I've been talking to the shops that CVD-coat carbide cutting inserts, and they keep wearing out the round trays that hold the inserts in the furnace. I'd like us to make one, about 1,200 a year in lots, at a cost near €150 each. We're a small machine shop with three-axis mills, and we have no furnace or coating plant of our own, so please work within that.

The tray has to take square inserts from 12 to 19 mm, and at least 95 of the biggest (29 g each) with 2 mm between them in a row. The coat must form on the undersides too, with no marks on the flat faces. The furnace people want at least 15% of each tray's area open to gas from below, and the gas must also be able to get out at the rim of every tier. Coating runs at about 1,000 °C and 100 mbar in hydrogen, methane, carbon dioxide, metal chlorides and hydrogen chloride. Some customers will also sinter on it in vacuum, up to 1,550 °C.

Trays stack 30 high round a 41 mm gas pipe. Between tiers stands a spacer wall, 300 mm outside, 283 mm inside, about 0.3 kg, which needs centring on the tray below it. A loose centre collar, up to 59 mm outside, sits round the pipe on each tray. All these furnace parts grow by about 5 millionths per degree. The tray must not stick out past the wall. Keep it under 650 g empty, since every gram gets heated each run. One person carries it full, in both hands, so allow for a 2 g jolt on the way.

## Design

**What the tray has to survive**

There are three load cases. In the furnace the tray rests on its rim and carries its inserts. In the stack, the rim of the lowest tray also carries 29 tiers. On the way to the furnace, a person holds the full tray at two opposite edges, and that case turns out to govern.

The heat and the chlorides settle most of the material question, and the 650 g limit settles how much of it I can use.

**Holding inserts without covering them**

A flat perforated plate is the simplest tray, but each insert would lie on its underside, which would be masked and marked. A milled pocket for each insert would fix the tray to one insert size. Straight parallel ribs with sloping flanks avoid both. An insert bridges the channel between two ribs and touches only along two lower edges, and any width within a range will fit.

The flanks are at 45°, so one 90° cutter makes them all. The rib pitch is 22.4 mm, which leaves 3.4 mm between 19 mm inserts in neighbouring channels. The smallest insert sets the rib height. The channel floor must be narrower than 12 mm, and at this pitch that needs ribs over 5.05 mm high. I take 5.5 mm, which gives an 11.1 mm floor. A centred 12 mm insert then hangs 0.45 mm above the floor and a 19 mm one 3.95 mm above it, with 1.55 mm of rib left above the contact as a side stop. A 0.3 mm land on each ridge keeps it from chipping under the cutter.

Thirteen ribs give twelve channels. With 2 mm gaps, 19 mm inserts fit 10, 10, 11, 10, 8 and 4 to a channel from the middle outward on each side. That is 106 in all, weighing 3.07 kg or 30 N.

**Material for hot chlorides**

Molybdenum stands the heat, but the tray's 336 cm³ would weigh 3.4 kg at 10.2 g/cm³. Technical ceramic would need firing after milling, and we have no furnace. Isostatic graphite mills dry on our machines, stands the process gases and weighs 604 g at 1.8 g/cm³. It also expands by about 5 millionths per degree, so its fits with the furnace parts survive heating. I call for grain of 15 µm at most, because the bridges between gas openings are narrow, at least 65 MPa in bending, and a density of 1.9 g/cm³ at most.

A hard coating on the graphite would have to be bought in and would work against the €150 aim, so the tray is supplied bare.

**Letting gas through the floor**

Round 3 mm holes would need about 1,400 to open 15% of the disc. Slots 11 mm long and 3 mm wide do it with far fewer. There are 370, each of 31 mm², which open 17% of the disc.

They run in two rows per channel, staggered by half a pitch. At a 13.6 mm pitch, 2.6 mm of graphite remains between slot ends, and a 5.2 mm row spacing leaves 2.2 mm between rows. A band of at least 5 mm along the edge stays unslotted.

**How thick the web must be**

Ribs stiffen the plate along their length only. Cross ribs would stiffen it the other way, but they would block the channels and the straight cutter path. So when the tray is held at the sides, the slotted web alone carries the bending.

A full tray weighs 36 N, or 18 N in each hand. The weakest line is the slot row 36 mm from the axis, where 20 slots leave 64 mm of a 284 mm chord. The moment there is 18 × 110 − 12.4 × 46 ≈ 1,410 N·mm. With a 4.5 mm web the section modulus is 64 × 4.5² / 6 = 216 mm³, so the mean bending stress is about 6.5 MPa. Stress gathers at the slot ends, where I estimate a peak of about 15 MPa, still to be tested. A 2 g jolt doubles that to about 30 MPa, against 65.

A 3 mm web would raise the stress (4.5/3)² = 2.25 times, to about 68 MPa, and break in that jolt. A 5 mm web would be safer but adds 49 g, giving 653 g, which is over the limit. A 4 mm web in a cheaper graphite of 43 MPa would save 49 g to heat each run, but the jolt would take it to 30 × (4.5/4)² ≈ 38 MPa. It would rely on users holding the tray at the rib ends, where I estimate about 27 MPa in the same jolt. That is too little margin for brittle graphite under 3 kg of carbide. The 4.5 mm web in the stronger grade stays at about half its strength, for a dearer billet.

**Seats for pipe, collar and wall**

The bore is 43 mm, which leaves 1 mm all round the pipe, so the tray drops on freely and is loosely centred.

The collar can't stand on sharp ridges, so the three middle ribs are cut down to the floor within a 60 mm circle. The cut rib ends keep a 59 mm collar roughly central.

For the spacer wall, a continuous raised rim would be the obvious seat, but it would dam the channels. Instead each rib end is cut down by 2.5 mm outside a 282 mm circle. This leaves 26 flat pads, 3 mm above the floor, and gas leaves between them under the wall. The upright shoulders centre the wall with 0.5 mm of play all round. The outside diameter is 293 mm, 7 mm less than the wall's. At 300 mm, with a 44 mm bore, the tray's edge would stand out by about 3.5 mm past the wall below if two trays lay against opposite sides of the pipe.

**Milling in two set-ups**

Graphite isn't moulded to a form like this, so the tray is milled at any volume. The bought part is a round billet, from which we saw slices with about 1 mm of stock on each face.

In the first set-up the slice is shimmed and taped, and the underside is faced. Suction would pull the saw's bow flat and let it spring back afterwards. The bore is roughed, and the 0.3 mm edge breaks under rim and bore are cut here too.

In the second set-up the flat underside sits on a vacuum plate, because clamps would bend so thin a disc. Ribs, seats, bore and outline are all finished here, so the four diameters share one axis. The channels are open at both ends for the cutter to run through. The slots have round ends and are cut in four levels with a small end mill, into a backing plate. All cutting is dry, with dust extraction, and the tray leaves free of dust and oil.

**Building up a load**

The tray is one piece and needs no assembly. The user lays out the inserts, lowers the tray over the pipe with its ribs up, adds the collar and the spacer wall, and repeats for each tier.

**Check against the brief**

- **Capacity:** met, 106 of the largest inserts against 95.
- **Insert range:** met from 12 to 19 mm. The smallest has only 0.45 mm beneath it, so it must be laid in level, and its underside relies on the slots for gas.
- **Coated undersides, unmarked faces:** to be tested. Contact is along two lower edges only.
- **Open area:** met at 17%. When the tray lies off centre, the wall below covers the tips of some end slots, which costs less than 1%.
- **Gas out at the rim:** met, through 24 gaps between the pads, each 3 mm high and at least 11.1 mm wide.
- **Mass:** met at 604 g against 650 g. The stronger graphite may be denser, but at the 1.9 g/cm³ I allow, the tray weighs 604 × 1.9 / 1.8 ≈ 638 g.
- **Stack of 30:** met. Some 115 kg on the lowest pads is 1,130 N over about 990 mm², or 1.1 MPa. The graphite bears at least 65 MPa in bending, and more in compression.
- **Carrying with a 2 g jolt:** to be tested. Held at the sides in both hands, the tray reaches about 30 MPa in the jolt, against 65. A full tray held there in one hand would break in a jolt, because the web near the hand is stressed about three times as much, to 3 × 30 ≈ 90 MPa. It must always be carried in both hands.
- **Coating heat and gases:** met by the material, though carbon dioxide slowly eats into graphite at 1,000 °C. How many runs a tray lasts isn't shown, and worn-out trays are what the shops complain of. Above 450 °C it must be kept out of air.
- **Sintering at 1,550 °C:** missed for the largest inserts. Pressed blanks shrink by nearly a fifth, so a 19 mm insert starts at about 23 mm, but only 22.1 mm is free between ridges. Smaller ones need a trial to show that they keep their shape on the flanks. In any case the user must apply a barrier wash, because carbide sticks to bare graphite from about 1,300 °C.
- **Fits:** met. At the limits of tolerance, at least 0.9 mm remains round the pipe and 0.4 mm round the collar and inside the wall. How fast the coat closes the gap round the pipe must still be checked. A tray lying off centre on the pipe may need a nudge before the collar drops in. Two slots cut 0.5 mm into the collar's land, which I accept.
- **Not past the wall:** met, even when the parts lie off centre. At the limits of tolerance the play adds up to 1.1 + 0.55 + 1.1 = 2.75 mm, less than the 3.4 mm by which the edge stands back. About 1.8 mm of the flat underside then still rests on the wall below at the narrowest place.
- **Cost:** not costed. The single piece, bare graphite, one flank angle and slots instead of holes all serve it, but the stronger graphite works against it. Milling time must be worked out too, for the price and for 1,200 trays a year.

**Still to be done**

These points hold up the tray's release:

- **Graphite:** have the stronger billet priced, then test the carrying.
- **Bore:** check with a coating shop how fast the coat closes the gap round the pipe.
- **Life:** run trial trays there until they wear out, and count the runs.
- **Sintering:** ask those customers for their largest size. If its blank doesn't fit, widen the rib pitch and raise the ribs, so that 12 mm inserts still clear the floor. Then sinter trial blanks on the flanks.

design.py (build123d, millimetres) builds the pieces and their assembly, and ends with product, the parts list, where each made piece names the folder of its shop programs. Its other words: order: each copy with the way it comes from, and how far; part_of: the larger machine; carries: the load of its use; yearly: how many are made in a year; spec: the ratings, loads, sizes and flows of such a product; tolerances: datums, sizes and fits that matter, by piece.

FILE: design.py
"""Ribbed, slotted graphite tray that carries carbide inserts through a CVD furnace."""
from math import hypot, radians, tan

from build123d import *


# Web
TRAY_D = 293  # stands back from the 300 mm spacer wall by more than all the play
WEB = 4.5  # alone bears the bending across the ribs when a full tray is carried; flat underneath
BORE_D = 43  # passes the furnace's 41 mm gas pipe
EDGE_BREAK = 0.3  # under the rim and the bore

# Ribs along Y: the inserts bridge a channel and touch only its two flanks
RIBS = 13
RIB_PITCH = 22.4
RIB_H = 5.5
FLANK_ANGLE = 45
CREST = 0.3  # land that keeps the ridge from chipping under the cutter

# Seats, cut from the ribs
HUB_D = 60  # land for the centre collar, level with the channel floors
STEP_D = 282  # shoulder that centres the spacer wall
STEP_DEPTH = 2.5  # from the crests down to the pads that carry the wall

# Gas slots: two staggered rows in each channel
SLOT_L = 11
SLOT_W = 3
SLOT_PITCH = 13.6
ROW_SPACING = 5.2
RIM_MARGIN = 5  # unslotted band along the edge

# Supplied bare. For sintering the user brushes on a barrier wash, or carbide sticks to the flanks
GRADE = "isostatic graphite, grain 15 microns max, bending strength 65 MPa min, density 1.9 g/cm3 max"
SERVICE_C = [20, 1550]  # coating runs at about 1000, sintering up to 1550

HEIGHT = WEB + RIB_H
PAD_Z = HEIGHT - STEP_DEPTH
RIB_BASE = CREST + 2 * RIB_H / tan(radians(FLANK_ANGLE))
RIB_X = [(i - (RIBS - 1) / 2) * RIB_PITCH for i in range(RIBS)]
CHANNEL_X = [x + RIB_PITCH / 2 for x in RIB_X[:-1]]


def slot_centres():
    """Row by row: centres outside the hub land, ends inside the rim margin. Outer rows are half a pitch out of step."""
    centres = []
    count = int(TRAY_D / 2 / SLOT_PITCH)
    for middle in CHANNEL_X:
        for x in (middle - ROW_SPACING / 2, middle + ROW_SPACING / 2):
            stagger = 0.5 if abs(x) > abs(middle) else 0
            for i in range(-count, count + 1):
                y = (i + stagger) * SLOT_PITCH
                reach = hypot(x, abs(y) + (SLOT_L - SLOT_W) / 2) + SLOT_W / 2
                if hypot(x, y) > HUB_D / 2 and reach <= TRAY_D / 2 - RIM_MARGIN:
                    centres.append((x, y))
    return centres


def make_tray():
    with BuildPart() as tray:
        # Web and ribs, trimmed to the disc
        with BuildSketch(Plane.XZ):
            Rectangle(TRAY_D + RIB_PITCH, WEB, align=(Align.CENTER, Align.MIN))
            with Locations([(x, WEB) for x in RIB_X]):
                Trapezoid(RIB_BASE, RIB_H, FLANK_ANGLE, align=(Align.CENTER, Align.MIN))
        extrude(amount=TRAY_D, both=True)
        with BuildSketch():
            Circle(TRAY_D / 2)
            Circle(BORE_D / 2, mode=Mode.SUBTRACT)
        extrude(amount=HEIGHT, mode=Mode.INTERSECT)
        chamfer(tray.faces().sort_by(Axis.Z)[0].edges(), EDGE_BREAK)

        # Hub land
        with BuildSketch(Plane.XY.offset(WEB)):
            Circle(HUB_D / 2)
        extrude(amount=RIB_H, mode=Mode.SUBTRACT)

        # Rim step
        with BuildSketch(Plane.XY.offset(PAD_Z)):
            Circle(TRAY_D / 2)
            Circle(STEP_D / 2, mode=Mode.SUBTRACT)
        extrude(amount=STEP_DEPTH, mode=Mode.SUBTRACT)

        # Gas slots
        with BuildSketch():
            with Locations(slot_centres()):
                SlotOverall(SLOT_L, SLOT_W, rotation=90)
        extrude(amount=WEB, mode=Mode.SUBTRACT)
    return tray.part


if __name__ == "__main__":
    assembly = Compound(children=[
        Location((0, 0, 0)) * make_tray(),  # Tray-1
    ])

product = {
    "name": "Graphite tray for CVD coating and sintering",
    "yearly": 1200,
    "part_of": "CVD coating furnace",  # there it rests on its rim, not on its whole underside
    "pieces": {"Tray": {"folder": "tray", "material": "graphite", "grade": GRADE, "finish": "dark grey graphite"}},
    "order": [{"put": ["Tray-1"]}],
    "carries": [{"on": ["Tray-1"], "newtons": 30}],  # 106 carbide inserts, 19 mm square, of 29 g
    "spec": {
        "size": [TRAY_D, TRAY_D, HEIGHT],
        "grams": 604,
        "mates": [  # to the furnace's drawing: no general standard covers them
            ["Tray-1", "gas pipe bore", [0, 0, 0], [0, 0, -1]],
            ["Tray-1", "support face", [0, 0, 0], [0, 0, -1]],
            ["Tray-1", "centre collar land", [0, 0, WEB], [0, 0, 1]],
            ["Tray-1", "spacer wall step", [0, 0, PAD_Z], [0, 0, 1]],
        ],
        "vacuum": ["Tray-1"],  # lies wholly inside the retort and is no vacuum wall
        "mbar": 100,  # while coating
        "bake_c": 200,  # drying in air; above 450 it must be out of air
        "wetted": ["Tray-1"],
        "meets": ["H2", "N2", "Ar", "CH4", "CO2", "TiCl4", "AlCl3", "HCl"],
        "range_c": SERVICE_C,
        "celsius": SERVICE_C,
    },
    "tolerances": {"Tray": {
        "general": "ISO 2768-mH",  # flat within 0.2
        "datums": [[0, HUB_D, 0], [BORE_D / 2, 0, WEB / 2]],
        "features": [
            {"at": [BORE_D / 2, 0, WEB / 2], "size": [-0.2, 0.2]},
            {"at": [TRAY_D / 2, 0, WEB / 2], "size": [-0.2, 0.2]},
            {"at": [0, STEP_D / 2, PAD_Z + STEP_DEPTH / 2], "size": [-0.1, 0.1], "position": 0.1},
            {"at": [0, HUB_D / 2, WEB + RIB_H / 2], "size": [-0.2, 0.2], "position": 0.2},
            {"at": [0, (STEP_D + TRAY_D) / 4, PAD_Z], "place": 0.1},
            {"at": [0, (BORE_D + HUB_D) / 4, WEB], "place": 0.1},
        ],
    }},
}
